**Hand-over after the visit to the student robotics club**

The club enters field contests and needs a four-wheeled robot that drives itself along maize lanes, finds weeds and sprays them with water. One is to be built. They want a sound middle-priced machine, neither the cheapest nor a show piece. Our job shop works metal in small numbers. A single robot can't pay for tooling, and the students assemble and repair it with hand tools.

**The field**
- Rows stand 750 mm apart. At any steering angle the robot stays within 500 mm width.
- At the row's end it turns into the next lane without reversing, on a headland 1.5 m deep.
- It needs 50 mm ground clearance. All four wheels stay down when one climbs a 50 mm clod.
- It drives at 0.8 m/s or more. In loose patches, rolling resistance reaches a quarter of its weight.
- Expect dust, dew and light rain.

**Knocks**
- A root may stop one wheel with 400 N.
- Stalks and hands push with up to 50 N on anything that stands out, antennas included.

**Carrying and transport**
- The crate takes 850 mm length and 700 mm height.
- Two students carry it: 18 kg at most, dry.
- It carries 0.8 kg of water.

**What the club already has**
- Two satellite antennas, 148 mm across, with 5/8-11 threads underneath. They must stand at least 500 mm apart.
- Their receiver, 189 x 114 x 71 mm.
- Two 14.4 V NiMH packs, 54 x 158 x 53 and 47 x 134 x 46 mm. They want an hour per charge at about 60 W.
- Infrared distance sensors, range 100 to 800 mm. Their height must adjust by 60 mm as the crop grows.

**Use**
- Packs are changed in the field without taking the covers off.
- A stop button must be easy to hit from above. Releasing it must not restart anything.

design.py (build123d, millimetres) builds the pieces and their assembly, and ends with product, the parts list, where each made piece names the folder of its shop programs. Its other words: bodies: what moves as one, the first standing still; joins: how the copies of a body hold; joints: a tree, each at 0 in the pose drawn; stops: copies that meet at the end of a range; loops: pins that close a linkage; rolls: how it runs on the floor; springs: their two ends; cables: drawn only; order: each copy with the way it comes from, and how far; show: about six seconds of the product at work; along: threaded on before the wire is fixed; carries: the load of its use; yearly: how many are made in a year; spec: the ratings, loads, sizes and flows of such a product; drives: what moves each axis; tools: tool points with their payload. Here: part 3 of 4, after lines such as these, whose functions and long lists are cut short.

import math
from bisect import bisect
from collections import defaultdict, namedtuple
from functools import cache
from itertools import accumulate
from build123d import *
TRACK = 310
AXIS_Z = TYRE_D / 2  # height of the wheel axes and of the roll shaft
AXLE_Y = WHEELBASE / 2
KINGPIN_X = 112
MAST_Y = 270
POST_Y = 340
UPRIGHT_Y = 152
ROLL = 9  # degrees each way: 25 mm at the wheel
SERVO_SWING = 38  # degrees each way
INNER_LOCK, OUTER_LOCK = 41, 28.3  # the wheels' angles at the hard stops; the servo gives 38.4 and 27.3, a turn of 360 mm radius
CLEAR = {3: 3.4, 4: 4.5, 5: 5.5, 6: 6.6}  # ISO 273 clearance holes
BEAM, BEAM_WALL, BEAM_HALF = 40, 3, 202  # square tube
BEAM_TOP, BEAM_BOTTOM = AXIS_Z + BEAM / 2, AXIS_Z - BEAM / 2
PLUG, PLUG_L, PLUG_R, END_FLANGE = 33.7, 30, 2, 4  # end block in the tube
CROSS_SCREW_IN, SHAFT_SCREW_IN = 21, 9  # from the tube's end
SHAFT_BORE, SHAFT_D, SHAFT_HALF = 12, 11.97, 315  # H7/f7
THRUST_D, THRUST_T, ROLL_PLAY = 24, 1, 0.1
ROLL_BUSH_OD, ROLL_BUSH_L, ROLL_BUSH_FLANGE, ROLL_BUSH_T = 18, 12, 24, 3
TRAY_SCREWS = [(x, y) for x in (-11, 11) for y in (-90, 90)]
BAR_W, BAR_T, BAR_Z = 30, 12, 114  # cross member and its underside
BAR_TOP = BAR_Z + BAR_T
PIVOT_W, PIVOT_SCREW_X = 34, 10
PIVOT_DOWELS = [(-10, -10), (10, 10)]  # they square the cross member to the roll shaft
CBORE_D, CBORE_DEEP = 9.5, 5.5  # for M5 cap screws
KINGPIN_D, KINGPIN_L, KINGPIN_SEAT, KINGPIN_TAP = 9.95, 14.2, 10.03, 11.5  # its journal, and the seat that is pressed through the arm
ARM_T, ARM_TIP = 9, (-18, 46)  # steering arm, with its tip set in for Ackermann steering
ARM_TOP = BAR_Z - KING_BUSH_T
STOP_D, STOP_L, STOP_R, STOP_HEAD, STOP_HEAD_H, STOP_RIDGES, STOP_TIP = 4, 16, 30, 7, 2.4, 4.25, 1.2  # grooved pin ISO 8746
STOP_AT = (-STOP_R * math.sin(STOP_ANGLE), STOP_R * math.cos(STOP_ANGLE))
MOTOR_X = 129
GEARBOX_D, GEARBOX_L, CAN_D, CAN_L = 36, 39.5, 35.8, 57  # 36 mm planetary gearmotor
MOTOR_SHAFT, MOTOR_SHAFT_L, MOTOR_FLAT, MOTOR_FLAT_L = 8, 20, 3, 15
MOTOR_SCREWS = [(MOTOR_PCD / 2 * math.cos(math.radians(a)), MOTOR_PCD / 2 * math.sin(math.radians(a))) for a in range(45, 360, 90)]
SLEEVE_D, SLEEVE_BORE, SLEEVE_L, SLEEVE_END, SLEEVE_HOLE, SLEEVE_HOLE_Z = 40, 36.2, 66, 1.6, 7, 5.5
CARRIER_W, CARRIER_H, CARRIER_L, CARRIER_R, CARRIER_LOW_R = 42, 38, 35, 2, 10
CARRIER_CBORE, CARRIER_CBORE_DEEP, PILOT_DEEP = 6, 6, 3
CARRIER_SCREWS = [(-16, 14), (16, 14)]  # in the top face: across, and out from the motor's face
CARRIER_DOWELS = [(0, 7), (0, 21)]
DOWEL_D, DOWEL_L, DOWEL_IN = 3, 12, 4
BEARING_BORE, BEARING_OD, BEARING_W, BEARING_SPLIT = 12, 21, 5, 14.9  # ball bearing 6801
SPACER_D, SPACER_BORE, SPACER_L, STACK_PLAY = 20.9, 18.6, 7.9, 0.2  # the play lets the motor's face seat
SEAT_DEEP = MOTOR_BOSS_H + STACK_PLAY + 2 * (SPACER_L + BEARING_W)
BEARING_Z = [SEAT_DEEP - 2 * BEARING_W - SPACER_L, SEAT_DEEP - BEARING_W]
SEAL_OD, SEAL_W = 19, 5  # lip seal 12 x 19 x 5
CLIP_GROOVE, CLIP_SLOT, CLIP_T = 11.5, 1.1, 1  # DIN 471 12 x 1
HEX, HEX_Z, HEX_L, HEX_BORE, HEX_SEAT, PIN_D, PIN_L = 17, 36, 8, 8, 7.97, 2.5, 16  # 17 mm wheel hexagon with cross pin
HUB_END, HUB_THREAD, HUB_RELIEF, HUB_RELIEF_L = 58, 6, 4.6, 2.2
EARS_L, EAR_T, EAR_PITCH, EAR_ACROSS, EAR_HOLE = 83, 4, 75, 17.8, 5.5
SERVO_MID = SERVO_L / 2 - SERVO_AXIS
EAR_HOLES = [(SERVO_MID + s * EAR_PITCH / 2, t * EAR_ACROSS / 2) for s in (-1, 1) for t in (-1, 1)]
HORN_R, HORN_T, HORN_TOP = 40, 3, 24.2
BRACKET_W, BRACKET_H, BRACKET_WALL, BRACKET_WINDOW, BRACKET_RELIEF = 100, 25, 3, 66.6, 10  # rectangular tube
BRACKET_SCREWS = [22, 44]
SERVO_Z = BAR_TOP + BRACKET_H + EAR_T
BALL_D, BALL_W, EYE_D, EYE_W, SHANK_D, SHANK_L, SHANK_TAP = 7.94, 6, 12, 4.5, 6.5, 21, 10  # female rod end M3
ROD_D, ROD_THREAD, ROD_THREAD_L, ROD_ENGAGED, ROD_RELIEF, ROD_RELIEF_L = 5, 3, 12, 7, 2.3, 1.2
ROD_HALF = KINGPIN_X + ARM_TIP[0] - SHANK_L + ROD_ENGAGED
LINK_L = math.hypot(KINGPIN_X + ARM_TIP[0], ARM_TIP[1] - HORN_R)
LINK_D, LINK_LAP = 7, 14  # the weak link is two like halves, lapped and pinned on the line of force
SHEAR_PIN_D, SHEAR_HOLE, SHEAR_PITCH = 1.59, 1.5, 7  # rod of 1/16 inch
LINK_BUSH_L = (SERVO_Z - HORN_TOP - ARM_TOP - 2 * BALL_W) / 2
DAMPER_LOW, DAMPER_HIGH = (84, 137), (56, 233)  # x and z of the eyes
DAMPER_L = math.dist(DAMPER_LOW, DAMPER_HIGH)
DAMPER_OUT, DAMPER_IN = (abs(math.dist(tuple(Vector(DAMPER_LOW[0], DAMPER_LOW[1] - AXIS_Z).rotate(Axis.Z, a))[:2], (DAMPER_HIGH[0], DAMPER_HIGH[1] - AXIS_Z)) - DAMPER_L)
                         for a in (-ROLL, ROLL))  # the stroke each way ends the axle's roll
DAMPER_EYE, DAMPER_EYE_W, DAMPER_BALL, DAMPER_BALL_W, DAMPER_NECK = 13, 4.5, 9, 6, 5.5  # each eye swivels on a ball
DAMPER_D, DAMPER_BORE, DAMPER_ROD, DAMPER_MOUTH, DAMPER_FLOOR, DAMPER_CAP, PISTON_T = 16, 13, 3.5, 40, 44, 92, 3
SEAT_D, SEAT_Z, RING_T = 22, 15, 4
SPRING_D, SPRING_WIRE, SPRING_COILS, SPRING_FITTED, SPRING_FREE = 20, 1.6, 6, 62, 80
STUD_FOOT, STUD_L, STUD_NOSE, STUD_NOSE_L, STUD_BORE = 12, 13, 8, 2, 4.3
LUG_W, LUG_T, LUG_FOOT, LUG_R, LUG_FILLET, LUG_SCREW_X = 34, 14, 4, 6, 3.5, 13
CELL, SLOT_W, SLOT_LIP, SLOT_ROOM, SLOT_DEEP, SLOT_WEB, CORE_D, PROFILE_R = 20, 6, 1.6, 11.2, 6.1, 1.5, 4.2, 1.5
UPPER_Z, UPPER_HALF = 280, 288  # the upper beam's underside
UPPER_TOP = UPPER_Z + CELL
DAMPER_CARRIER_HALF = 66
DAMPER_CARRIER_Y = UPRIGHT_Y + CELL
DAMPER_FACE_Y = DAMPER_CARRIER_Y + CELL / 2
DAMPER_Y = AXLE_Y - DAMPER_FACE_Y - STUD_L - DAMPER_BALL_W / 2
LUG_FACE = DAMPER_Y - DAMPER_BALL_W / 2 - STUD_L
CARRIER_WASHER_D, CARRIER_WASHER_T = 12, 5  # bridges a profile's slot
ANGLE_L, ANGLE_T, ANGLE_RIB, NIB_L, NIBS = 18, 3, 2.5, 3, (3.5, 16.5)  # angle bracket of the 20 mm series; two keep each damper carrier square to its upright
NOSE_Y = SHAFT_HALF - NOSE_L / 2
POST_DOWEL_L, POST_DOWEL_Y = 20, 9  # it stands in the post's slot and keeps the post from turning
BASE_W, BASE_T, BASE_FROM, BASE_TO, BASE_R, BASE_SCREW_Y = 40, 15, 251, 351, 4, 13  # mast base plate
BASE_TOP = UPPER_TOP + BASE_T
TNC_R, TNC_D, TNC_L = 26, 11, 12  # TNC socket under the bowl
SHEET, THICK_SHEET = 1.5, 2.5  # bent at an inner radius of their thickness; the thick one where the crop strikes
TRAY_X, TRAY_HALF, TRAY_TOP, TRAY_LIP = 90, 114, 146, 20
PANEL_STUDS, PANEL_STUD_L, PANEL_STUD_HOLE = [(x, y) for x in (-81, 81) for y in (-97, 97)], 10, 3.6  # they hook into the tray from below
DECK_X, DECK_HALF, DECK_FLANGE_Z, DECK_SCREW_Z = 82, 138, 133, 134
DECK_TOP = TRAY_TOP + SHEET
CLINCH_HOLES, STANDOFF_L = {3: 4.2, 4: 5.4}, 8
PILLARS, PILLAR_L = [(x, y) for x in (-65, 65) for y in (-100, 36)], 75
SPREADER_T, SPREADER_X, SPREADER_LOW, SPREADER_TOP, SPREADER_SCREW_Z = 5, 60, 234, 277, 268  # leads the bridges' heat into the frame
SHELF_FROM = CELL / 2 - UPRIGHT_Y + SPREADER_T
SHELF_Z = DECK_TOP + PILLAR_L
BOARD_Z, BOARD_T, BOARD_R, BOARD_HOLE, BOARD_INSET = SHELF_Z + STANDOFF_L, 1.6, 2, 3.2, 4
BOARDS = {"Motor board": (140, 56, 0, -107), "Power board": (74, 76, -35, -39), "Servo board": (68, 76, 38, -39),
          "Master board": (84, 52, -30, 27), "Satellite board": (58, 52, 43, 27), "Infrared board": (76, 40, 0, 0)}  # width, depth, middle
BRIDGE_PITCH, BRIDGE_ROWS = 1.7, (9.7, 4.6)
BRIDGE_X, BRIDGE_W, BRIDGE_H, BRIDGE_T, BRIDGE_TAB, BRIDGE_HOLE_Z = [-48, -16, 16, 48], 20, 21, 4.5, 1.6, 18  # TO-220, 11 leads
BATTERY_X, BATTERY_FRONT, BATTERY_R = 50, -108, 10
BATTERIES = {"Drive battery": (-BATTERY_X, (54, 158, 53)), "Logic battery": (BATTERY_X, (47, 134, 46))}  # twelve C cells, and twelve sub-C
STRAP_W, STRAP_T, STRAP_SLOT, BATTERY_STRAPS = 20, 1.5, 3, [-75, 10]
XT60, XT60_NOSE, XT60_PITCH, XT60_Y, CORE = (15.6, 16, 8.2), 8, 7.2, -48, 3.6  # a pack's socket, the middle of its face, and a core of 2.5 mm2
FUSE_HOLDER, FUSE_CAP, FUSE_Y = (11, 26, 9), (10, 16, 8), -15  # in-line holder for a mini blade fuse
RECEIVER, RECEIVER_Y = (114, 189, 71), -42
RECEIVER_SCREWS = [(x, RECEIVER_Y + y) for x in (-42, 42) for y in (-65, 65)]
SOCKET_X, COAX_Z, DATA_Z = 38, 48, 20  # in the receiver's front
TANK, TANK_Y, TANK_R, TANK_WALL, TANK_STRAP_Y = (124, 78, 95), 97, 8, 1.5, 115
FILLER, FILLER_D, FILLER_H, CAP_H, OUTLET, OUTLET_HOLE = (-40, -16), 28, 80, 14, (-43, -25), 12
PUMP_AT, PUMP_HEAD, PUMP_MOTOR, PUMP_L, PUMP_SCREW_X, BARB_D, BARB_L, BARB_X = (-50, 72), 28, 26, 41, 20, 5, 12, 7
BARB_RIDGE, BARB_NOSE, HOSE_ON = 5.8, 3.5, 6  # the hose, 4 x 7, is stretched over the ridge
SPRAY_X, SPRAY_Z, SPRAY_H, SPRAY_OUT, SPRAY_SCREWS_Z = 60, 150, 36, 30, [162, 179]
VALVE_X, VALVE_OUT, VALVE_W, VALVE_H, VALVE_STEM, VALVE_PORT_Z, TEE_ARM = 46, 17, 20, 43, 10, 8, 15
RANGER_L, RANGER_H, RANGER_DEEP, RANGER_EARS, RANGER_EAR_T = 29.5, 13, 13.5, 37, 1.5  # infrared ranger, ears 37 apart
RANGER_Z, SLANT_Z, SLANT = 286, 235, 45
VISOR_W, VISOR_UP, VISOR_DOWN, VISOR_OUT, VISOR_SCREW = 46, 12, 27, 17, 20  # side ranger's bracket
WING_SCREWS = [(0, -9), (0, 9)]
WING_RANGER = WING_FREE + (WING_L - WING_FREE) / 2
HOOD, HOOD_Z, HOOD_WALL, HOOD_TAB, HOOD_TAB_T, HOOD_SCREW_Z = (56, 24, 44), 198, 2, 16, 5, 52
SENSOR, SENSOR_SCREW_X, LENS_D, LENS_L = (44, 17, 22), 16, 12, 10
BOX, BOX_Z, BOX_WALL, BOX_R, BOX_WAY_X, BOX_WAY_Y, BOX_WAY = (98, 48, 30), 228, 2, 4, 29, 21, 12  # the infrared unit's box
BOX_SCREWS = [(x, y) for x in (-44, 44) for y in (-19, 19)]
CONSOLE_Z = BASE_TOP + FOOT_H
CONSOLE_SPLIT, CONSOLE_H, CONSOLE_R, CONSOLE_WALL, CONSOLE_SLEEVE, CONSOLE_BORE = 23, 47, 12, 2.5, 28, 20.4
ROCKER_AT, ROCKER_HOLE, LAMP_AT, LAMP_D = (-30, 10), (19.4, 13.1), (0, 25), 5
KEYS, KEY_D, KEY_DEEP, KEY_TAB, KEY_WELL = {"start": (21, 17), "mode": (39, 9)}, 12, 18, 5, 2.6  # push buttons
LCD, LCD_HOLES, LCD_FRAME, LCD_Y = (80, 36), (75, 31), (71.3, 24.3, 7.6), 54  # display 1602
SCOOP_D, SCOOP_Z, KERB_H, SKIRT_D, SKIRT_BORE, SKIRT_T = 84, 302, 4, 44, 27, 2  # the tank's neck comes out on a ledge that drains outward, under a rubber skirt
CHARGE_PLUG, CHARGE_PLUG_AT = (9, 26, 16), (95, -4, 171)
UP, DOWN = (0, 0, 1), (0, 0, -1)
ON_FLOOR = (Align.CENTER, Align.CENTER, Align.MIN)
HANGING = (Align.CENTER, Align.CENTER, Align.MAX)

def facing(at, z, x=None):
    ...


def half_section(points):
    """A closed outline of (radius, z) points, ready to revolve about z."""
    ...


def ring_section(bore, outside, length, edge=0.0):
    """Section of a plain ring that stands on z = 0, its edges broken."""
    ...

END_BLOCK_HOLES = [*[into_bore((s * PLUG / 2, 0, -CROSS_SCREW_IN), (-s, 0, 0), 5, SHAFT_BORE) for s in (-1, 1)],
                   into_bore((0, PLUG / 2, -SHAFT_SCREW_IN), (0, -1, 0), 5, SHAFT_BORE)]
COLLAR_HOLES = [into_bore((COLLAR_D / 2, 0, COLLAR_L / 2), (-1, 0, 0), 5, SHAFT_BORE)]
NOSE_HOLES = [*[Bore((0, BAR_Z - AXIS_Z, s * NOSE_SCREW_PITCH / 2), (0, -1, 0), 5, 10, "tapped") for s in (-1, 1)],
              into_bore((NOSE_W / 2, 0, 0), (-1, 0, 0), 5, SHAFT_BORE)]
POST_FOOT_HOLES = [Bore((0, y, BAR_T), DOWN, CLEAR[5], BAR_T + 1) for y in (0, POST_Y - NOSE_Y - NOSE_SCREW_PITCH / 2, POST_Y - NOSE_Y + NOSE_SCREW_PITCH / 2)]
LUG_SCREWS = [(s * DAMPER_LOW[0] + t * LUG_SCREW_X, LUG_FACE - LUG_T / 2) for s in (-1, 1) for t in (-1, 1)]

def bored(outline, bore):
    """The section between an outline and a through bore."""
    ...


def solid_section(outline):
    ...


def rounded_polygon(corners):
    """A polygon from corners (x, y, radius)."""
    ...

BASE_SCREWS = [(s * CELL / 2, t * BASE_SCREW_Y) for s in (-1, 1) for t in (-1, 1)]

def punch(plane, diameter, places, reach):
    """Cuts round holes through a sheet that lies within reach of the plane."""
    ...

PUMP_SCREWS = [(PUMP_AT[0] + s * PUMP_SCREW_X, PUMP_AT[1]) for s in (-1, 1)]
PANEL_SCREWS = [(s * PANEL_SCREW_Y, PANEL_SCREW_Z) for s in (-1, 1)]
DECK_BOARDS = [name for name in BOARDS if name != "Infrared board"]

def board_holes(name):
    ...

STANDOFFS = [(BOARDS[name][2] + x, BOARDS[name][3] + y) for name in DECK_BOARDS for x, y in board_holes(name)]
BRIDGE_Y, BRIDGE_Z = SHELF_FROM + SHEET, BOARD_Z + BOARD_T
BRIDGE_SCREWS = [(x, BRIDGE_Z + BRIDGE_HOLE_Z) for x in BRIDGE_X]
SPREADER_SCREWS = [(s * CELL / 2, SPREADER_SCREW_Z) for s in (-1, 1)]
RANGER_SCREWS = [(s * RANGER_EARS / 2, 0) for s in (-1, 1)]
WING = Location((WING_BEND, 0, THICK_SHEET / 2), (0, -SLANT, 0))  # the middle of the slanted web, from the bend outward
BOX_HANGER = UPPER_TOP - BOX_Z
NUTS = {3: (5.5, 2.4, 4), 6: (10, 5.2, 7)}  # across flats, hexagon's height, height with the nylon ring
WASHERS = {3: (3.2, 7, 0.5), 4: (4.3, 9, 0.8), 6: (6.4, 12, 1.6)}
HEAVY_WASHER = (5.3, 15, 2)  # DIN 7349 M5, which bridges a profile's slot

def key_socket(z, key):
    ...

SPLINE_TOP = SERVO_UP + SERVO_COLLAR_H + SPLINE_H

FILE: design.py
def damper_eye(z):
    """Adds an eye with the socket for its ball to the part being built."""
    add(Solid.make_cylinder(DAMPER_EYE / 2, DAMPER_EYE_W, Plane((0, -DAMPER_EYE_W / 2, z), z_dir=(0, 1, 0))))
    add(Solid.make_sphere(DAMPER_BALL / 2 + 0.03, Plane((0, 0, z), z_dir=(0, 1, 0))), mode=Mode.SUBTRACT)


PISTON_Z = DAMPER_FLOOR + DAMPER_OUT
RING_Z = SEAT_Z + SPRING_FITTED


def make_damper_rod():
    rod, piston = DAMPER_ROD / 2, DAMPER_BORE / 2 - 0.05
    with BuildPart() as part:
        revolve(solid_section([(2.2, DAMPER_NECK), (2.8, SEAT_Z - 4), (SEAT_D / 2, SEAT_Z - 2), (SEAT_D / 2, SEAT_Z), (8, SEAT_Z), (8, SEAT_Z + 3), (rod, SEAT_Z + 3), (rod, PISTON_Z),
                               (piston, PISTON_Z), (piston, PISTON_Z + PISTON_T)]), Axis.Z)
        damper_eye(0)
    return part.part


def make_damper_body():
    r, rod, bore, ceiling = DAMPER_D / 2, DAMPER_ROD / 2 + 0.05, DAMPER_BORE / 2, PISTON_Z + PISTON_T + DAMPER_IN
    with BuildPart() as part:
        revolve(half_section([(rod, DAMPER_MOUTH), (r - 2, DAMPER_MOUTH), (r - 0.5, DAMPER_FLOOR), (r - 0.5, RING_Z - 8), (r, RING_Z - 8), (r, DAMPER_CAP - 3), (r - 3, DAMPER_CAP), (2.8, DAMPER_CAP),
                              (2.2, DAMPER_L - DAMPER_NECK), (0, DAMPER_L - DAMPER_NECK), (0, ceiling), (bore, ceiling), (bore, DAMPER_FLOOR), (rod, DAMPER_FLOOR)]), Axis.Z)
        damper_eye(DAMPER_L)
    return part.part


def make_preload_ring():
    with BuildPart() as ring:
        revolve(ring_section(DAMPER_D, SEAT_D, RING_T, 0.3), Axis.Z)
    return ring.part


def make_battery(name):
    width, length, height = BATTERIES[name][1]
    with BuildPart() as pack:
        with BuildSketch(Plane.XZ):
            RectangleRounded(width, height, BATTERY_R, align=(Align.CENTER, Align.MIN))
        extrude(amount=length / 2, both=True)
        chamfer(pack.faces().filter_by(Axis.Y).edges(), 1.5)
    return pack.part


def xt60_section(inset):
    """Two corners are cut off at the minus pole, so that the plug goes in one way."""
    x, z = XT60[0] / 2 - inset, XT60[2] / 2 - inset
    with BuildSketch(Plane.XZ) as section:
        with Locations((0, XT60[2] / 2)):
            Polygon((x, -z), (x, z), (2.5 - x, z), (-x, z - 2.5), (-x, 2.5 - z), (2.5 - x, -z), align=None)
    return section.sketch


def make_pack_socket():  # the live side, with its contacts sunk; its face is at y = 0
    with BuildPart() as socket:
        extrude(xt60_section(0), XT60_NOSE - XT60[1])
        extrude(xt60_section(0.78), XT60_NOSE)  # the nose grips in the plug's shroud
    return socket.part


def make_pack_plug():
    with BuildPart() as plug:
        extrude(xt60_section(0), XT60[1])
        extrude(xt60_section(0.8), XT60_NOSE, mode=Mode.SUBTRACT)
    return plug.part


def make_fuse_holder():
    with BuildPart() as holder:
        Box(*FUSE_HOLDER, align=ON_FLOOR)
        with Locations((FUSE_HOLDER[0] / 2, 0, FUSE_HOLDER[2] / 2)):
            Box(*FUSE_CAP, align=(Align.MIN, Align.CENTER, Align.CENTER))
        fillet(holder.edges().filter_by(Axis.Z), 1.5)
    return holder.part


def strap(width, height, corner):
    """A hook-and-loop strap round a load and the sheet that it stands on."""
    loop = lambda grow: rounded_polygon([(s * (width / 2 + grow), z, r) for s, z, r in ((1, -SHEET - grow, grow), (1, height + grow, corner + grow), (-1, height + grow, corner + grow), (-1, -SHEET - grow, grow))])
    with BuildPart() as band:
        extrude(Plane.XZ * loop(STRAP_T), STRAP_W / 2, both=True)
        extrude(Plane.XZ * loop(0), STRAP_W / 2, both=True, mode=Mode.SUBTRACT)
    return band.part


def make_battery_strap(name):
    width, _, height = BATTERIES[name][1]
    return strap(width, height, BATTERY_R)


def make_tank_strap():
    return strap(TANK[0], TANK[2], TANK_R)


def make_receiver():
    width, length, height = RECEIVER
    with BuildPart() as receiver:
        with BuildSketch(Plane.XZ):
            RectangleRounded(width, height, 8, align=(Align.CENTER, Align.MIN))
            with Locations((0, height / 2)), GridLocations(width, 9, 2, 5):
                Circle(2, mode=Mode.SUBTRACT)  # flutes of its case
        extrude(amount=length / 2, both=True)
        with BuildSketch(Plane.XZ.offset(length / 2)):
            with Locations((-SOCKET_X, COAX_Z), (SOCKET_X, COAX_Z)):
                Circle(TNC_D / 2)
            with Locations((SOCKET_X, DATA_Z)):
                RectangleRounded(20, 11, 3)  # serial port
            with Locations((-SOCKET_X, DATA_Z)):
                Circle(6)  # supply
        extrude(amount=TNC_L)
        with Locations(*[(x, y - RECEIVER_Y) for x, y in RECEIVER_SCREWS]):
            Cylinder(2, 8, align=ON_FLOOR, mode=Mode.SUBTRACT)
    return receiver.part


def barb(place):
    """Adds a hose spigot, open through its root, to the part being built."""
    r, ridge = BARB_D / 2, BARB_L - BARB_NOSE
    add(Solid.revolve(bored([(r - 0.4, BARB_L), (BARB_RIDGE / 2, ridge), (r, ridge), (r, 0)], BARB_D - 2).face(), 360, Axis.Z).moved(place))


def make_tank():
    with BuildPart() as room:
        with Locations((0, 0, TANK_WALL)):
            Box(*[size - 2 * TANK_WALL for size in TANK], align=ON_FLOOR)
        fillet(room.edges(), TANK_R - TANK_WALL)
    with BuildPart() as tank:
        Box(*TANK, align=ON_FLOOR)
        fillet(tank.edges(), TANK_R)
        add(room.part, mode=Mode.SUBTRACT)
        with Locations((*FILLER, TANK[2] - TANK_WALL)):
            Cylinder(FILLER_D / 2, FILLER_H + TANK_WALL, align=ON_FLOOR)
            Cylinder(FILLER_D / 2 - 2, FILLER_H + TANK_WALL, align=ON_FLOOR, mode=Mode.SUBTRACT)
        punch(Plane.XY, BARB_D - 2, [OUTLET], TANK_WALL)
        barb(facing((*OUTLET, 0), DOWN))
    return tank.part


def make_tank_cap():
    with BuildPart() as cap:
        with Locations((0, 0, 2)):
            Cylinder(FILLER_D / 2 + 3, CAP_H, align=HANGING)
            with PolarLocations(FILLER_D / 2 + 3, 16):
                Cylinder(1, CAP_H, align=HANGING, mode=Mode.SUBTRACT)
        Cylinder(FILLER_D / 2, CAP_H, align=HANGING, mode=Mode.SUBTRACT)
        Hole(0.5)  # vent
    return cap.part


def make_filler_skirt():  # it is stretched over the neck
    with BuildPart() as skirt:
        revolve(ring_section(SKIRT_BORE, SKIRT_D, SKIRT_T), Axis.Z)
    return skirt.part


def make_pump():
    middle = SHEET + PUMP_HEAD / 2
    with BuildPart() as pump:
        with BuildSketch():
            RectangleRounded(2 * PUMP_SCREW_X + 9, 14, 3)
            with GridLocations(2 * PUMP_SCREW_X, 0, 2, 1):
                Circle(CLEAR[3] / 2, mode=Mode.SUBTRACT)
        extrude(amount=SHEET)
        with BuildSketch(Plane.XZ):
            with Locations((0, middle)):
                RectangleRounded(PUMP_HEAD, PUMP_HEAD, 3)
        extrude(amount=10, both=True)
        with Locations(Location((0, 10, middle), (-90, 0, 0))):
            Cylinder(PUMP_MOTOR / 2, PUMP_L - 10, align=ON_FLOOR)
        for s in (-1, 1):
            barb(Pos(s * BARB_X, 0, SHEET + PUMP_HEAD))
    return pump.part


def make_spray_valve():
    with BuildPart() as valve:
        Box(VALVE_W, VALVE_W, 16, align=ON_FLOOR)
        fillet(valve.edges().filter_by(Axis.Z), 2)
        revolve(solid_section([(VALVE_STEM / 2, -10), (VALVE_STEM / 2, 16), (VALVE_W / 2 - 0.5, 16), (VALVE_W / 2 - 0.5, 38), (4, 40), (4, VALVE_H)]), Axis.Z)
        barb(facing((VALVE_W / 2, 0, VALVE_PORT_Z), (1, 0, 0)))
        with Locations(Location((0, 0, VALVE_PORT_Z), (0, 90, 0))):
            Cylinder(BARB_D / 2 - 1, VALVE_W / 2 + BARB_L, align=ON_FLOOR, mode=Mode.SUBTRACT)
        with Locations((0, 0, 9)):
            Cylinder(BARB_D / 2 - 1, 20, align=HANGING, mode=Mode.SUBTRACT)
    return valve.part


def make_hose_tee():
    with BuildPart() as tee:
        root = TEE_ARM - BARB_L
        Box(2 * root, 2 * root, 2 * root)
        Cylinder(BARB_D / 2 - 1, 2 * root, rotation=(0, 90, 0), mode=Mode.SUBTRACT)
        Cylinder(BARB_D / 2 - 1.1, root, align=ON_FLOOR, mode=Mode.SUBTRACT)
        for way in ((1, 0, 0), (-1, 0, 0), UP):
            barb(facing(Vector(way) * root, way))
    return tee.part


def make_nozzle():
    with BuildPart() as nozzle:
        extrude(key_socket(0, 14), -11)
        revolve(half_section([(0, -11), (5, -11), (3, -17), (0, -17)]), Axis.Z)
        Cylinder(VALVE_STEM / 2, 9, align=HANGING, mode=Mode.SUBTRACT)
        Hole(0.5)
    return nozzle.part


def make_ranger():
    with BuildPart() as ranger:
        with BuildSketch():
            SlotCenterToCenter(RANGER_EARS, 7.5)
            with Locations(*RANGER_SCREWS):
                Circle(1.6, mode=Mode.SUBTRACT)
        extrude(amount=RANGER_EAR_T)
        Box(RANGER_L, RANGER_H, 6.3, align=ON_FLOOR)
        Box(RANGER_L - 0.5, 8.4, RANGER_DEEP - 1, align=ON_FLOOR)
        with Locations((-10, 0, 0)):
            Cylinder(3.5, RANGER_DEEP, align=ON_FLOOR)  # emitter lens
        with Locations((6, 0, 0)):
            Box(15, 7, RANGER_DEEP, align=ON_FLOOR)  # detector window
        with Locations((0, -RANGER_H / 2, 0)):
            Box(10, 5, 5, align=(Align.CENTER, Align.MAX, Align.MIN))  # three-way plug
    return ranger.part


def make_weed_sensor():
    with BuildPart() as sensor:
        Box(*SENSOR, align=HANGING)
        fillet(sensor.edges().filter_by(Axis.Z), 2)
        Cylinder(LENS_D / 2, SENSOR[2] + LENS_L, align=HANGING)
        with GridLocations(2 * SENSOR_SCREW_X, 0, 2, 1):
            Cylinder(1.5, 6, align=HANGING, mode=Mode.SUBTRACT)
    return sensor.part


def make_bridge():  # the back of its tab lies on y = 0, its leads end on the board at z = 0
    with BuildPart() as bridge:
        with Locations((0, 0, 3)):
            Box(BRIDGE_W, BRIDGE_TAB, BRIDGE_H - 3, align=(Align.CENTER, Align.MIN, Align.MIN))
            Box(BRIDGE_W, BRIDGE_T, 10.5, align=(Align.CENTER, Align.MIN, Align.MIN))
        for k in range(11):
            x, y = (k - 5) * BRIDGE_PITCH, BRIDGE_ROWS[k % 2]
            with Locations((x, y, 0)):
                Box(0.9, 0.5, 3.5, align=ON_FLOOR)
            with Locations((x, BRIDGE_TAB, 3)):
                Box(0.9, y - BRIDGE_TAB, 0.5, align=(Align.CENTER, Align.MIN, Align.MIN))
        punch(Plane.XZ, 3.7, [(0, BRIDGE_HOLE_Z)], BRIDGE_TAB)
    return bridge.part


def make_stop_button():  # collar, threaded body and contact block
    with BuildPart() as button:
        revolve(solid_section([(9, 5), (10, 4), (10, 0), (8, 0), (8, -9.5)]), Axis.Z)
        with Locations((0, 0, -9.5)):
            Box(11, 11, 18.5, align=HANGING)
        with Locations((0, 0, -28)), GridLocations(0, 7, 1, 2):
            Box(2.8, 0.5, 6, align=HANGING)
    return button.part


def make_stop_mushroom():
    with BuildPart() as head:
        with Locations((0, 0, 13)):
            Cylinder(15, 14, align=ON_FLOOR)
        fillet(head.edges().group_by(Axis.Z)[-1], 7)
        fillet(head.edges().group_by(Axis.Z)[0], 1.5)
        with Locations((0, 0, 5)):
            Cylinder(6.5, 8, align=ON_FLOOR)
    return head.part


def make_stop_nut():
    with BuildPart() as nut:
        revolve(ring_section(16, 20, 4), Axis.Z)
        with PolarLocations(10, 12):
            Cylinder(0.8, 4, align=ON_FLOOR, mode=Mode.SUBTRACT)
    return nut.part


def make_key_body():
    with BuildPart() as body:
        revolve(solid_section([(6.2, 1.5), (7, 0.7), (7, 0), (KEY_D / 2, 0), (KEY_D / 2, -12), (5, -12), (5, -KEY_DEEP)]), Axis.Z)
        with Locations((0, 0, -KEY_WELL)):
            Cylinder(4.6, 5, align=ON_FLOOR, mode=Mode.SUBTRACT)
        with Locations((0, 0, -KEY_DEEP)), GridLocations(5, 0, 2, 1):
            Box(0.5, 2.2, KEY_TAB, align=HANGING)
    return body.part


def make_key_cap():
    with BuildPart() as cap:
        with Locations((0, 0, -1)):
            Cylinder(4.5, 4.5, align=ON_FLOOR)
        fillet(cap.edges().sort_by(Axis.Z)[-1], 0.25)
        Cylinder(2, KEY_WELL, align=HANGING)  # stem
    return cap.part


def make_key_nut():
    with BuildPart() as nut:
        extrude(key_socket(0, 14), 3)
        Hole(KEY_D / 2)
    return nut.part


def make_main_switch():
    with BuildPart() as switch:
        Box(21, 15, 2, align=ON_FLOOR)
        Box(19, 12.7, 11, align=HANGING)
        with BuildSketch(Plane.XZ):
            Polygon((-8.3, 2), (8.3, 2), (8.3, 5), (0, 3), (-8.3, 3), align=None)  # rocker
        extrude(amount=5, both=True)
        with BuildSketch(Plane.XZ):
            for s in (-1, 1):
                Polygon(*[(s * 9.5, -CONSOLE_WALL), (s * 9.5, -7), (s * 10, -CONSOLE_WALL - 0.5), (s * 10, -CONSOLE_WALL)][::s], align=None)  # its catches
        extrude(amount=2, both=True)
        with Locations((0, 0, -11)), GridLocations(7, 0, 2, 1):
            Box(0.8, 4.8, 6, align=HANGING)
    return switch.part


def make_lamp():
    with BuildPart() as lamp:
        Cylinder(LAMP_D / 2, 8.6, align=ON_FLOOR)
        fillet(lamp.edges().group_by(Axis.Z)[-1], 2.4)
        Cylinder(2.9, 1, align=ON_FLOOR)
        with GridLocations(2.5, 0, 2, 1):
            Box(0.5, 0.5, 4, align=HANGING)
    return lamp.part


def make_display_board():
    with BuildPart() as board:
        Box(*LCD, BOARD_T, align=HANGING)
        with GridLocations(*LCD_HOLES, 2, 2):
            Hole(1.25)
        Box(*LCD_FRAME, align=ON_FLOOR)
        with Locations((0, 0, LCD_FRAME[2])):
            Box(64.5, 16, 1, align=HANGING, mode=Mode.SUBTRACT)
    return board.part


def make_display_glass():
    with BuildPart() as glass:
        with Locations((0, 0, LCD_FRAME[2] - 1)):
            Box(64.5, 16, 0.6, align=ON_FLOOR)
    return glass.part


def make_charge_plug():
    thick, wide, high = CHARGE_PLUG
    with BuildPart() as plug:
        with BuildSketch(Plane.YZ):
            Polygon((-wide / 2, -high / 2), (wide / 2, -high / 2), (wide / 2, 2), (5, high / 2), (-5, high / 2), (-wide / 2, 2), align=None)
        extrude(amount=thick / 2, both=True)
        fillet(plug.edges().filter_by(Axis.X), 2)
        with Locations((0, 0, -high / 2)), GridLocations(0, 7, 1, 3):
            Cylinder(2.2, 8, align=ON_FLOOR, mode=Mode.SUBTRACT)
    return plug.part


# ================================================================ where every copy stands, and how it gets there
PIECES, PLACES, BODIES = {}, defaultdict(list), defaultdict(list, frame=[])
JOINS, JOINTS, LOOPS, STOPS, SPRINGS, DRIVES, WHEELS, GROUPS, CABLES = ([] for _ in range(9))
FORWARD = Rot(90, 0, 0)  # stands a piece's z along the roll shaft, toward the front, with its y up
REARWARD = Rot(-90, 0, 0)
FLIP = Rot(180, 0, 0)
ENDS = {"front": Rot(0, 0, 0), "rear": Rot(0, 0, 180)}  # the rear end is the front end turned round


def spot(frame, at=(0, 0, 0)):
    return [round(v, 4) for v in (frame * Pos(*at)).position]


def heading(frame, way=UP):
    return [round(v, 6) for v in ((frame * Pos(*way)).position - frame.position).normalized()]


def lay(piece, place, body="frame"):
    PLACES[piece].append(place)
    BODIES[body].append(name := f"{piece}-{len(PLACES[piece])}")
    return name

class Bench:
    """A run of assembly steps. What it lays belongs to one body unless another is named."""

    def __init__(self, name, body="frame"):
        self.name, self.body, self.steps = name, body, []

    def step(self, copies, way=None, travel=0, **more):
        self.steps.append({"put": copies, **({"from": way, "travel": travel} if way else {}), **more})

    def put(self, piece, place, travel=0, way=UP, body=None, **more):
        """Lays one copy, which comes from the given way in its own frame."""
        name = lay(piece, place, body or self.body)
        self.step([name], heading(place, way) if travel else None, travel, **more)
        return name

    def each(self, piece, places, travel, way=UP, body=None):
        """Lays several copies; those that come the same way share a step."""
        names, steps = [lay(piece, place, body or self.body) for place in places], defaultdict(list)
        for name, place in zip(names, places):
            steps[tuple(heading(place, way))].append(name)
        for direction, copies in steps.items():
            self.step(copies, list(direction), travel)
        return names

    def unit(self, parts, way=None, travel=0):
        """Lays the parts (piece, place, body) of one bought unit in one step."""
        names = [lay(piece, place, body or self.body) for piece, place, body in parts]
        self.step(names, way, travel)
        return names

    def screws(self, kind, d, length, places, body=None, travel=0):
        piece = f"{kind} screw M{d}x{length}" if kind != "Tapping" else f"Tapping screw {d}x{length}"
        PIECES[piece] = {"bought": f"{SCREW_STANDARDS[kind]} {piece.split()[-1]}", "finish": "stainless steel"}
        return self.each(piece, places, travel or length + 8, body=body)

    def slot_nuts(self, faces):
        """Hammer nuts under the given places on a profile's face (x along the slot): dropped in and turned a quarter."""
        for face in faces:
            place = face * Pos(0, 0, -SLOT_LIP)
            self.put("Slot nut", place, 8, turn={"at": spot(place), "axis": heading(place), "angle": NUT_TURN})

    def fit(self, other, way=None, travel=0, **more):
        """Adds what another bench has built."""
        GROUPS.append({"group": other.name, "steps": other.steps})
        self.step([f"@{other.name}"], way, travel, **more)


# Every screw, set screw and stud that goes into metal without a locknut is fitted with medium threadlocker
SCREW_STANDARDS = {"Cap": "ISO4762", "Button": "ISO7380", "Set": "ISO4026", "Tapping": "TAPPING"}
NUT_TURN = 90


def join(kind, host, *copies):
    JOINS.extend([name, host, kind] for name in copies)


def hinge(name, on, frame, axis=UP, **more):
    JOINTS.append({"name": name, "type": "hinge", "on": on, "moves": name, "at": spot(frame), "axis": heading(frame, axis), **more})


def on_shaft(frame, hole, length, radius):
    """The place of a set screw in that hole, its tip on a shaft."""
    reach = math.hypot(*hole.at[:2])
    return frame * facing(Vector(hole.at) + Vector(hole.along) * (reach - radius - length), -Vector(hole.along))


def build_spine(main):
    centre = Pos(0, 0, AXIS_Z)
    main.put("Main beam", centre)
    for end in ENDS.values():
        main.put("Upright", end * Pos(0, -UPRIGHT_Y, BEAM_TOP), 30)
        main.screws("Cap", 5, 16, [end * Pos(s * CELL / 2, -UPRIGHT_Y, BEAM_TOP - BEAM_WALL) * FLIP for s in (-1, 1)], travel=BEAM + 20)
    blocks = [end * Pos(0, -BEAM_HALF, AXIS_Z) * FORWARD for end in ENDS.values()]
    main.each("End block", blocks, PLUG_L + 5)
    main.put("Roll shaft", centre * FORWARD, SHAFT_HALF + BEAM_HALF + 10)  # it lines the blocks up before they are screwed tight
    main.screws("Button", 5, 12, [block * facing((s * BEAM / 2, 0, -CROSS_SCREW_IN), (s, 0, 0)) for block in blocks for s in (-1, 1)])
    main.screws("Set", 5, 12, [on_shaft(block, END_BLOCK_HOLES[-1], 12, SHAFT_D / 2) for block in blocks])


def side_name(end, s):
    return f"{end} {'left' if (s > 0) == (end == 'front') else 'right'}"


def drive_frame(axle, s):
    return axle * facing((s * MOTOR_X, 0, AXIS_Z), (s, 0, 0), (0, s, 0))


def build_corner(end, axle, s):
    """One steered motor carrier with its motor, hub and steering arm."""
    knuckle, wheel, drive = f"{side_name(end, s)} kingpin", f"{side_name(end, s)} wheel", drive_frame(axle, s)
    motor = Bench(f"{side_name(end, s)} motor", knuckle)
    gearbox, can, shaft = motor.unit([("Gearbox", drive, None), ("Motor", drive, None), ("Motor shaft", drive, wheel)])
    join("glue", can, motor.put("Motor sleeve", drive * Pos(0, 0, -GEARBOX_L) * Rot(0, 0, -90 * s), SLEEVE_L + 5, DOWN))  # silicone, which also seals and grips the lead

    # Each bearing is pressed on by its inner ring, up to the hub's collar or the inner spacer, before the hub meets carrier or motor
    spindle, at = Bench(f"{side_name(end, s)} hub", wheel), lambda z: drive * Pos(0, 0, z)
    hub = spindle.put("Hub", drive)
    for z in BEARING_Z:
        _, inner = spindle.unit([("Bearing outer ring", at(z), knuckle), ("Bearing inner ring", at(z), None)], heading(drive), HUB_END)
        join("press", hub, inner)
        if z == BEARING_Z[0]:
            spindle.put("Inner spacer", at(z + BEARING_W), HUB_END)
            spindle.put("Bearing spacer", at(z + BEARING_W), HUB_END, body=knuckle)
    join("snap", hub, spindle.put("Circlip", at(SEAT_DEEP + CLIP_SLOT - CLIP_T), 35))

    corner = Bench(f"{side_name(end, s)} carrier", knuckle)
    carrier = corner.put("Motor carrier", drive)
    corner.fit(spindle, heading(drive, DOWN), HUB_END + 5)  # the outer rings slide in, and the motor's boss shuts them in
    corner.put("Bearing spacer", at(BEARING_Z[0] - SPACER_L), BEARING_Z[0] + 5, DOWN)
    corner.fit(motor, heading(drive, DOWN), MOTOR_SHAFT_L + 5)  # its greased shaft slides into the D-bore, and out again for a change of motor
    corner.screws("Cap", 3, 35, [drive * Pos(x, y, CARRIER_L - CARRIER_CBORE_DEEP) for x, y in MOTOR_SCREWS])
    join("press", carrier, corner.put("Lip seal", drive * Pos(0, 0, CARRIER_L - SEAL_W), 35))
    hexagon = corner.put("Wheel hexagon", drive * Pos(0, 0, HEX_Z), 28, body=wheel)
    join("press", hub, corner.put("Cross pin", drive * facing((-PIN_L / 2, 0, HEX_Z + HEX_L / 2), (1, 0, 0)), 22, body=wheel))  # m6 in H7; the rim shuts it in
    top = lambda x, z, up: drive * facing((x, CARRIER_H / 2 + up, z), (0, 1, 0))
    join("press", carrier, *corner.each("Arm dowel", [top(x, z, -DOWEL_IN) for x, z in CARRIER_DOWELS], 10))  # m6 in H7, with retaining compound
    lever = Bench(f"{side_name(end, s)} arm", knuckle)
    arm = lever.put("Steering arm", axle * Pos(s * KINGPIN_X, 0, ARM_TOP - ARM_T / 2) * Rot(0, 90 - 90 * s, 0))
    stop = lever.put("Stop pin", axle * Pos(s * (KINGPIN_X + STOP_AT[0]), STOP_AT[1], ARM_TOP - ARM_T) * Rot(0, 0, -s * INNER_LOCK) * FLIP, STOP_L + 4)
    join("press", arm, stop, lever.put("Kingpin", axle * Pos(s * KINGPIN_X, 0, ARM_TOP), KINGPIN_L + ARM_T + 5, DOWN))
    corner.fit(lever, list(UP), 15)
    corner.screws("Button", 4, 16, [top(x, z, ARM_T) for x, z in CARRIER_SCREWS])

    hinge(knuckle, f"{end} axle", axle * Pos(s * KINGPIN_X, 0, BAR_Z), range=sorted((s * INNER_LOCK, -s * OUTER_LOCK)))
    hinge(wheel, knuckle, Pos(*spot(drive, (0, 0, TRACK / 2 - MOTOR_X))), (1, 0, 0))
    DRIVES.append({"joint": wheel, "by": [gearbox, shaft], "rated": 1.5, "peak": 3, "speed": 660, "brake": False})
    return corner, stop


def build_axle(end, turn):
    axle, body, up = turn * Pos(0, -AXLE_Y, 0), f"{end} axle", list(UP)
    hinge(body, "frame", axle * Pos(0, 0, AXIS_Z), heading(turn, (0, 1, 0)), range=[-ROLL, ROLL], lifted=True)  # in use the ground lifts one wheel
    pivot, middle = Bench(f"{end} pivot", body), axle * Pos(0, 0, AXIS_Z) * FORWARD
    block = pivot.put("Pivot block", middle)
    join("press", block, *pivot.each("Roll bush", [middle * f * Pos(0, 0, BAR_W / 2) for f in (Pos(), FLIP)], 15))
    join("press", block, *pivot.each("Arm dowel", [axle * Pos(x, y, BAR_Z - DOWEL_IN) for x, y in PIVOT_DOWELS], 10))

    bench = Bench(body, body)
    bar = bench.put("Cross member", axle * Pos(0, 0, BAR_Z))
    join("press", bar, *bench.each("Kingpin bush", [axle * Pos(s * KINGPIN_X, 0, z) * f for s in (-1, 1) for z, f in ((BAR_TOP, Pos()), (BAR_Z, FLIP))], 10))
    bench.fit(pivot, list(DOWN), 20)
    bench.screws("Cap", 5, 16, [axle * Pos(s * PIVOT_SCREW_X, 0, BAR_TOP - CBORE_DEEP) for s in (-1, 1)])
    for s in (-1, 1):
        corner, stop = build_corner(end, axle, s)
        knuckle, king = corner.body, axle * Pos(s * KINGPIN_X, 0, ARM_TOP + KINGPIN_L)
        STOPS.append({"joint": knuckle, "at": s * INNER_LOCK, "between": [stop, bar]})
        bench.fit(corner, list(DOWN), 60)
        bench.put("Heavy washer", king, 8, body=knuckle)
        bench.screws("Button", 5, 12, [king * Pos(0, 0, HEAVY_WASHER[2])], knuckle)
        bench.put("Damper lug", axle * Pos(s * DAMPER_LOW[0], LUG_FACE, BAR_TOP) * FORWARD, 20, (0, 1, 0))
    bench.screws("Button", 3, 10, [axle * Pos(x, y, BAR_TOP + LUG_FOOT) for x, y in LUG_SCREWS])
    bench.put("Servo bracket", axle * Pos(0, 0, BAR_TOP), 30)
    bench.screws("Button", 4, 12, [axle * Pos(x, 0, BAR_TOP + BRACKET_WALL) for x in BRACKET_SCREWS])

    # the track rod joins the two steering arms
    rod_body, pins = f"{end} track rod", {s: axle * Pos(s * (KINGPIN_X + ARM_TIP[0]), ARM_TIP[1], ARM_TOP) for s in (-1, 1)}
    rod, along = Bench(rod_body, rod_body), axle * Pos(0, ARM_TIP[1], ARM_TOP + BALL_W / 2)
    rod.put("Track rod", along * Rot(0, 90, 0))
    for s in (-1, 1):
        rod.put("Nut M3", along * facing((s * (ROD_HALF - ROD_ENGAGED - NUTS[3][1]), 0, 0), (s, 0, 0), UP), 15)
        eye = pins[s] * Pos(0, 0, BALL_W / 2) * Rot(0, 0, 90 + 90 * s)
        rod.unit([("Rod end", eye, None), ("Rod end ball", eye, f"{side_name(end, s)} kingpin")], heading(axle, (s, 0, 0)), 12)
    bench.fit(rod, up, 40)
    linked, other = (f"{side_name(end, s)} kingpin" for s in (-1, 1))
    bench.screws("Cap", 3, 12, [pins[1] * Pos(0, 0, BALL_W)], other)
    hinge(rod_body, linked, pins[-1] * Pos(0, 0, BALL_W / 2))
    LOOPS.append({"between": [rod_body, other], "at": spot(pins[1], (0, 0, BALL_W / 2)), "axis": up})

    # the servo hangs upside down and works one arm through the weak link
    horn_body, link_body, servo = f"{end} steering", f"{end} weak link", axle * Pos(0, 0, SERVO_Z) * Rot(0, 180, 0)
    tip, stack = axle * Pos(0, HORN_R, SERVO_Z - HORN_TOP), LINK_BUSH_L + BALL_W
    link = tip * Pos(0, 0, BALL_W / 2 - stack) * Rot(0, 0, math.degrees(math.atan2(ARM_TIP[1] - HORN_R, -KINGPIN_X - ARM_TIP[0])))
    strut, lap = Bench(link_body, link_body), link * Pos(LINK_L / 2, 0, 0)
    halves = [strut.put("Weak link", lap * facing((s * LINK_LAP / 2, 0, 0), (-s, 0, 0), (0, s, 0)), travel, (-1, 0, 0)) for s, travel in ((1, 0), (-1, LINK_D))]
    shear_pins = strut.each("Shear pin", [lap * Pos(s * SHEAR_PITCH / 2, 0, 0) * FORWARD for s in (-1, 1)], LINK_D + 3)
    for half in halves:
        join("press", half, *shear_pins)
    for eye, ball_body in ((link, horn_body), (link * Pos(LINK_L, 0, 0) * Rot(0, 0, 180), linked)):
        strut.put("Nut M3", eye * facing((SHANK_L + NUTS[3][1], 0, 0), (-1, 0, 0), UP), 15)
        strut.unit([("Rod end", eye, None), ("Rod end ball", eye, ball_body)], heading(eye, (-1, 0, 0)), 12)
    bench.put("Link bush", pins[-1] * Pos(0, 0, BALL_W), 15, body=linked)
    unit = Bench(f"{end} servo", horn_body)
    case, output, _ = unit.unit([("Servo case", servo, body), ("Servo output", servo, None), ("Servo horn", servo, None)])
    unit.put("Link bush", tip * FLIP, 15)
    unit.fit(strut, list(DOWN), 15)
    unit.screws("Button", 3, 20, [tip * FLIP * Pos(0, 0, stack)])
    unit.put("Locknut M3", tip * Pos(0, 0, HORN_T), 12)
    bench.fit(unit, path=[[0, 0, 5.5], [50 * v for v in heading(axle, (0, 1, 0))], [0, 0, 60]])
    bench.each("Nut plate", [axle * Pos(SERVO_MID + s * EAR_PITCH / 2, 0, SERVO_Z - EAR_T - BRACKET_WALL) for s in (-1, 1)], BAR_W + 5, (0, -1, 0))
    bench.screws("Button", 4, 12, [axle * Pos(x, y, SERVO_Z) for x, y in EAR_HOLES])
    bench.screws("Button", 3, 20, [pins[-1] * Pos(0, 0, BALL_W + stack)], linked)
    hinge(horn_body, body, axle * Pos(0, 0, SERVO_Z - SPLINE_TOP), range=[-SERVO_SWING, SERVO_SWING])
    hinge(link_body, horn_body, link)
    LOOPS.append({"between": [link_body, linked], "at": spot(link, (LINK_L, 0, 0)), "axis": up})
    DRIVES.append({"joint": horn_body, "by": [case, output], "rated": 0.8, "peak": 2.4, "speed": 430, "brake": False})
    return bench


def damper_face(turn, x):
    return turn * Pos(x, -DAMPER_FACE_Y, DAMPER_HIGH[1]) * FORWARD


def build_damper_carriers(main):
    """They go on before the decks, while a driver reaches their brackets from the middle."""
    for turn in ENDS.values():
        crossing = turn * Pos(0, -UPRIGHT_Y - CELL / 2, DAMPER_HIGH[1])
        main.slot_nuts([crossing * facing((s * CELL / 2, 0, 0), (0, -1, 0), UP) for s in (-1, 1)])
        main.put("Damper carrier", turn * facing((-DAMPER_CARRIER_HALF, -DAMPER_CARRIER_Y, DAMPER_HIGH[1]), (1, 0, 0), UP), 15, (0, 1, 0))
        main.each("Carrier washer", [damper_face(turn, s * CELL / 2) for s in (-1, 1)], 8)
        main.screws("Button", 4, 30, [damper_face(turn, s * CELL / 2) * Pos(0, 0, CARRIER_WASHER_T) for s in (-1, 1)])
        for s in (-1, 1):
            corner = crossing * Pos(s * CELL, 0, 0) * Rot(0, 90 - 90 * s, 0)
            legs = [corner * facing((CELL / 2, 0, 0), (0, 1, 0), (1, 0, 0)), corner * facing((0, CELL / 2, 0), (1, 0, 0), UP)]
            main.slot_nuts(legs)
            main.put("Angle bracket", corner, CELL, (1, 1, 0))
            main.screws("Button", 4, 8, [leg * Pos(0, 0, ANGLE_T) for leg in legs])


def build_dampers(main, end, turn):
    axle = turn * Pos(0, -AXLE_Y, 0)
    for s in (-1, 1):
        rod_body, can_body = f"{side_name(end, s)} damper", f"{side_name(end, s)} damper stroke"
        a, b = s * (DAMPER_HIGH[0] - DAMPER_LOW[0]), DAMPER_HIGH[1] - DAMPER_LOW[1]
        frame = axle * facing((s * DAMPER_LOW[0], DAMPER_Y, DAMPER_LOW[1]), (a, 0, b), (b, 0, -a))
        studs = [(axle * Pos(s * DAMPER_LOW[0], LUG_FACE, DAMPER_LOW[1]) * REARWARD, f"{end} axle", 30), (damper_face(turn, s * DAMPER_HIGH[0]), "frame", 25)]
        bench = Bench(rod_body, can_body)
        balls = [("Damper ball", stud * Pos(0, 0, STUD_L + DAMPER_BALL_W / 2), body) for stud, body, _ in studs]
        rod, can, *_ = bench.unit([("Damper rod", frame, rod_body), ("Damper body", frame, None), *balls])
        spring = bench.put("Damper spring", frame * Pos(0, 0, SEAT_Z), DAMPER_L, body=rod_body)
        bench.put("Preload ring", frame * Pos(0, 0, RING_Z), 35)
        for stud, body, _ in studs:
            bench.put("Damper pivot", stud, 12, DOWN, body)
        main.slot_nuts([damper_face(turn, s * DAMPER_HIGH[0])])
        main.fit(bench, heading(axle, (s, 0, 1)), 60)
        for stud, body, length in studs:
            main.put("Washer M4", stud * Pos(0, 0, STUD_L + DAMPER_BALL_W), 8, body=body)
            main.screws("Button", 4, length, [stud * Pos(0, 0, STUD_L + DAMPER_BALL_W + WASHERS[4][2])], body)
        hinge(rod_body, f"{end} axle", frame, (0, 1, 0))
        JOINTS.append({"name": can_body, "type": "slide", "on": rod_body, "moves": can_body, "at": spot(frame), "axis": heading(frame), "range": [-DAMPER_IN, DAMPER_OUT]})
        LOOPS.append({"between": [can_body, "frame"], "at": spot(frame, (0, 0, DAMPER_L)), "axis": [0, 1, 0]})
        SPRINGS.append({"copy": spring, "from": [rod_body, spot(frame, (0, 0, SEAT_Z))], "to": [can_body, spot(frame, (0, 0, RING_Z))]})
        STOPS.append({"joint": f"{end} axle", "at": ROLL * (-1 if side_name(end, s).endswith("left") else 1), "between": [rod, can]})


def build_running_gear(main):
    for end, turn in ENDS.items():
        ring = lambda y: turn * Pos(0, -y, AXIS_Z) * FORWARD
        outer = AXLE_Y + BAR_W / 2 + ROLL_BUSH_T
        main.put("Thrust washer", ring(BEAM_HALF + END_FLANGE), 115)
        main.fit(build_axle(end, turn), heading(turn, (0, -1, 0)), 160)
        main.put("Thrust washer", ring(outer + ROLL_PLAY), 80)
        collar = ring(outer + ROLL_PLAY + THRUST_T) * Rot(0, 0, -90)
        main.put("Collar", collar, 80)
        main.screws("Set", 5, 6, [on_shaft(collar, COLLAR_HOLES[0], 6, SHAFT_D / 2)])
        build_dampers(main, end, turn)


def board_frame(name):
    if name == "Infrared board":
        return BOX_FRAME * Pos(0, 0, THICK_SHEET - STANDOFF_L) * Rot(0, 180, 0)
    return Pos(*BOARDS[name][2:], BOARD_Z)


def screw_board(bench, name):
    place = board_frame(name)
    if name == "Motor board":  # the bridges are soldered first, in a jig that stands for the deck's wall
        fitted = Bench("motor unit")
        board = fitted.put(name, place)
        join("solder", board, *fitted.each("H-bridge", [Pos(x, BRIDGE_Y, BRIDGE_Z) for x in BRIDGE_X], 30))
        bench.fit(fitted, path=[[0, 3, 0], [0, 0, 60]])
    else:
        bench.put(name, place, 40)
    bench.screws("Button", 3, 6, [place * Pos(x, y, BOARD_T) for x, y in board_holes(name)])


def strap_down(bench, piece, place, load):
    """A strap goes through two slots of the sheet and round the load."""
    join("tie", load, bench.put(piece, place, in_place="tied"))


FUSE_X = XT60_PITCH / 2 + 1


def pack_top(name):
    x, (_, _, height) = BATTERIES[name]
    return Pos(x, 0, BEAM_BOTTOM + height)


def pole_turn(s):
    """Lays an XT60 with its plus pole outward on that side."""
    return Pos() if s > 0 else Pos(0, 0, XT60[2]) * Rot(0, 180, 0)


def build_load(main):
    tray = Bench("tray")
    sheet = tray.put("Battery tray", Pos())
    join("press", sheet, *tray.each("Clinch nut", [Pos(x, y, BEAM_BOTTOM - SHEET) * FLIP for x, y in TRAY_SCREWS], 8))
    tray.put("Pump", Pos(*PUMP_AT, BEAM_BOTTOM), 60, (0, 1, 0))
    tray.screws("Button", 3, 8, [Pos(x, y, BEAM_BOTTOM - SHEET) * FLIP for x, y in PUMP_SCREWS])
    tray.each("Locknut M3", [Pos(x, y, BEAM_BOTTOM + SHEET) * Rot(0, 0, 30) for x, y in PUMP_SCREWS], 10)
    main.fit(tray, list(DOWN), 90)
    main.screws("Cap", 3, 8, [Pos(x, y, BEAM_BOTTOM + BEAM_WALL) for x, y in TRAY_SCREWS], travel=BEAM + 10)

    deck = Bench("lower deck")
    sheet = deck.put("Lower deck", Pos())
    legs = [turn * facing((s * CELL / 2, CELL / 2 - UPRIGHT_Y + SHEET, DECK_SCREW_Z), (0, 1, 0)) for turn in ENDS.values() for s in (-1, 1)]
    join("press", sheet, *deck.each("Clinch nut M4", legs, 8))
    join("press", sheet, *deck.each("Clinch nut", [facing((s * (TRAY_X - 2 * SHEET), y, z), (-s, 0, 0)) for s in (-1, 1) for y, z in PANEL_SCREWS], 8))
    deck.put("Receiver", Pos(0, RECEIVER_Y, DECK_TOP), 20)
    deck.each("Pillar", [Pos(x, y, DECK_TOP) * Rot(0, 0, 30) for x, y in PILLARS], 20)
    deck.screws("Button", 4, 8, [Pos(x, y, TRAY_TOP) * FLIP for x, y in RECEIVER_SCREWS + PILLARS])
    tank = deck.put("Tank", Pos(0, TANK_Y, DECK_TOP), 30)
    strap_down(deck, "Tank strap", Pos(0, TANK_STRAP_Y, DECK_TOP), tank)
    main.fit(deck, list(UP), 180)
    outside = [leg * Pos(0, 0, -SHEET - CELL) * FLIP for leg in legs]
    main.each("Carrier washer", outside, 8)
    main.screws("Button", 4, 30, [face * Pos(0, 0, CARRIER_WASHER_T) for face in outside])

    for name, (x, (_, length, _)) in BATTERIES.items():  # each pack goes in from its side, between the wheels, and the panel closes it in
        s, top = int(math.copysign(1, x)), pack_top(name)
        fused = Bench(name.lower())
        pack = fused.put(name, Pos(x, BATTERY_FRONT + length / 2, BEAM_BOTTOM))
        socket = fused.put("Pack socket", top * Pos(0, XT60_Y) * pole_turn(s), 10, (0, 0, s))
        join("glue", pack, socket, fused.put(name.replace("battery", "fuse"), top * Pos(s * FUSE_X, FUSE_Y) * Rot(0, 0, 90 - 90 * s), 10))
        join("press", socket, fused.put("Pack plug", top * Pos(0, XT60_Y) * pole_turn(s), XT60_NOSE + 3, (0, -1, 0)))  # its lead is long enough to plug it with the pack half out
        main.fit(fused, path=[[0, 0, 1], [s * TRAY_X, 0, 0]])
        for y in BATTERY_STRAPS:
            strap_down(main, f"{name} strap", Pos(x, y, BEAM_BOTTOM), pack)
        side = Bench(f"{name} panel".lower())
        sheet = side.put("Side panel", facing((s * TRAY_X, 0, 0), (-s, 0, 0), (0, -s, 0)))
        join("press", sheet, *side.each("Panel stud", [Pos(a, b, BEAM_BOTTOM - 2 * SHEET) for a, b in PANEL_STUDS if a * s > 0], PANEL_STUD_L + 3, DOWN))
        main.fit(side, path=[[0, 0, -PANEL_STUD_L], [s * 2 * TRAY_LIP, 0, 0]])
        main.screws("Button", 3, 6, [facing((s * TRAY_X, y, z), (s, 0, 0)) for y, z in PANEL_SCREWS])

    clamps = [facing((x, SHELF_FROM - SPREADER_T, z), (0, 1, 0), UP) for x, z in SPREADER_SCREWS]
    main.slot_nuts(clamps)
    main.put("Heat spreader", Pos(0, SHELF_FROM, 0) * FORWARD, 10, DOWN)
    main.screws("Button", 4, 10, [clamp * Pos(0, 0, SPREADER_T) for clamp in clamps])
    shelf = Bench("board deck")
    sheet = shelf.put("Board deck", Pos())
    join("press", sheet, *shelf.each("Standoff", [Pos(x, y, SHELF_Z) for x, y in STANDOFFS], 12, DOWN))
    main.fit(shelf, path=[[0, 3, 0], [0, 0, 110]])
    main.screws("Button", 4, 8, [Pos(x, y, SHELF_Z + SHEET) for x, y in PILLARS])
    for name in DECK_BOARDS:
        screw_board(main, name)
        if name == "Motor board":
            tabs = [Pos(x, BRIDGE_Y + BRIDGE_TAB, z) * REARWARD for x, z in BRIDGE_SCREWS]
            main.each("Washer M3", tabs, 8)
            main.screws("Button", 3, 8, [tab * Pos(0, 0, WASHERS[3][2]) for tab in tabs])


BOX_FRAME = Pos(0, -UPPER_HALF, BOX_Z) * FORWARD
RANGERS = []


def mount_ranger(main, name, bracket, sheet, place, seat, screws):
    """A ranger on its bracket, clamped to a post by screws in slot nuts."""
    bench, length = Bench(name), 6 if sheet == SHEET else 8
    bench.put(bracket, place)
    bench.put("Infrared ranger", seat, 25)
    bench.screws("Button", 3, length, [seat * Pos(x, y, RANGER_EAR_T) for x, y in RANGER_SCREWS])
    bench.each("Nut M3", [seat * Pos(x, y, -sheet) * FLIP for x, y in RANGER_SCREWS], 6)
    main.slot_nuts([place * Pos(*at) * Rot(0, 0, 90) for at in screws])
    main.fit(bench, heading(place), 40)
    main.screws("Button", 4, length, [place * Pos(*at, sheet) for at in screws])
    RANGERS.append(seat)


def build_posts(main):
    main.put("Upper beam", facing((0, -UPPER_HALF, UPPER_Z + CELL / 2), (0, 1, 0), (1, 0, 0)), 30, (0, -1, 0))
    cores = [Pos(s * CELL / 2, t * UPRIGHT_Y, UPPER_TOP) for s in (-1, 1) for t in (-1, 1)]
    main.each("Heavy washer", cores, 8)
    main.screws("Button", 5, 30, [core * Pos(0, 0, HEAVY_WASHER[2]) for core in cores])
    main.slot_nuts([turn * Pos(x, y - MAST_Y, UPPER_TOP) * Rot(0, 0, 90) for turn in ENDS.values() for x, y in BASE_SCREWS])
    box = Bench("infrared unit")
    plate = box.put("Box plate", BOX_FRAME)
    join("press", plate, *box.each("Standoff", [BOX_FRAME * Pos(x, y, THICK_SHEET) * FLIP for x, y in board_holes("Infrared board")], 12, DOWN))
    screw_board(box, "Infrared board")
    box.put("Infrared box", BOX_FRAME, BOX[2] + 5, DOWN)
    box.screws("Tapping", 2.9, 9.5, [BOX_FRAME * Pos(x, y, THICK_SHEET) for x, y in BOX_SCREWS])
    main.fit(box, [0, -1, 0], 50)
    main.screws("Button", 5, 12, [BOX_FRAME * Pos(s * CELL / 2, BOX_HANGER - CELL / 2, THICK_SHEET) for s in (-1, 1)])

    for end, turn in ENDS.items():
        nose, post = Bench(f"{end} post"), turn * Pos(0, -POST_Y, 0)
        block = turn * Pos(0, -NOSE_Y, AXIS_Z) * FORWARD
        nose.put("Nose block", block)
        foot = nose.put("Post foot", post * Pos(0, 0, BAR_Z), 20)
        join("press", foot, nose.put("Post dowel", post * Pos(0, POST_DOWEL_Y, BAR_Z), BAR_T + 5))  # m6 in H7
        nose.screws("Button", 5, 20, [post * Pos(0, hole.at[1], BAR_TOP) for hole in POST_FOOT_HOLES[1:]])
        nose.put("Post", post * Pos(0, 0, BAR_TOP), 20)
        nose.screws("Button", 5, 25, [post * Pos(0, 0, BAR_Z) * FLIP])
        main.fit(nose, heading(turn, (0, -1, 0)), 45)
        main.screws("Set", 5, 6, [on_shaft(block, NOSE_HOLES[-1], 6, SHAFT_D / 2)])
        base = turn * Pos(0, -MAST_Y, UPPER_TOP)
        main.put("Mast base", base, 20)
        main.screws("Button", 4, 20, [base * Pos(x, y, BASE_T) for x, y in BASE_SCREWS])
        main.screws("Button", 5, 25, [post * Pos(0, 0, BASE_TOP)])
        for s in (-1, 1):
            place = post * facing((s * CELL / 2, 0, RANGER_Z), (s, 0, 0), (0, s, 0))
            mount_ranger(main, f"{side_name(end, s)} ranger", "Side bracket", SHEET, place, place * Pos(0, 0, SHEET), [(0, -VISOR_SCREW)])
    for s in (-1, 1):
        place = facing((s * CELL / 2, -POST_Y, SLANT_Z), (s, 0, 0), (0, 1, 0))
        mount_ranger(main, f"{side_name('front', s)} slanted ranger", "Slant bracket", THICK_SHEET, place, place * WING * Pos(WING_RANGER, 0, THICK_SHEET / 2) * Rot(0, 0, 90 - 90 * s), WING_SCREWS)

    hood, frame = Bench("weed sensor"), Pos(0, -POST_Y - CELL / 2, HOOD_Z)
    hood.put("Sensor hood", frame)
    hood.put("Weed sensor", frame * Pos(0, -HOOD[1] / 2, HOOD[2] - HOOD_WALL), HOOD[2], DOWN)
    hood.screws("Button", 3, 6, [frame * Pos(s * SENSOR_SCREW_X, -HOOD[1] / 2, HOOD[2]) for s in (-1, 1)])
    clamp = frame * Pos(0, 0, HOOD_SCREW_Z) * FORWARD * Rot(0, 0, 90)
    main.slot_nuts([clamp])
    main.fit(hood, [0, -1, 0], 20)
    main.screws("Button", 4, 10, [clamp * Pos(0, 0, HOOD_TAB_T)])

    spray, frame = Bench("sprayer"), ENDS["rear"] * Pos(0, -POST_Y - CELL / 2, 0)
    spray.put("Spray bar", frame)
    for s in (-1, 1):
        valve = frame * Pos(s * VALVE_X, -VALVE_OUT, SPRAY_Z + SHEET) * Rot(0, 0, 90 + 90 * s)
        spray.put("Spray valve", valve, 20)
        spray.put("Nozzle", valve * Pos(0, 0, -SHEET), 15, DOWN)
    clamps = [frame * Pos(0, 0, z) * FORWARD * Rot(0, 0, 90) for z in SPRAY_SCREWS_Z]
    main.slot_nuts(clamps)
    main.fit(spray, [0, 1, 0], 20)
    main.screws("Button", 4, 6, [clamp * Pos(0, 0, SHEET) for clamp in clamps])
    main.put("Hose tee", frame * Pos(0, -VALVE_OUT, SPRAY_Z + SHEET + VALVE_PORT_Z), 20)  # its three hoses carry it


CONSOLE = Pos(0, MAST_Y, CONSOLE_Z)
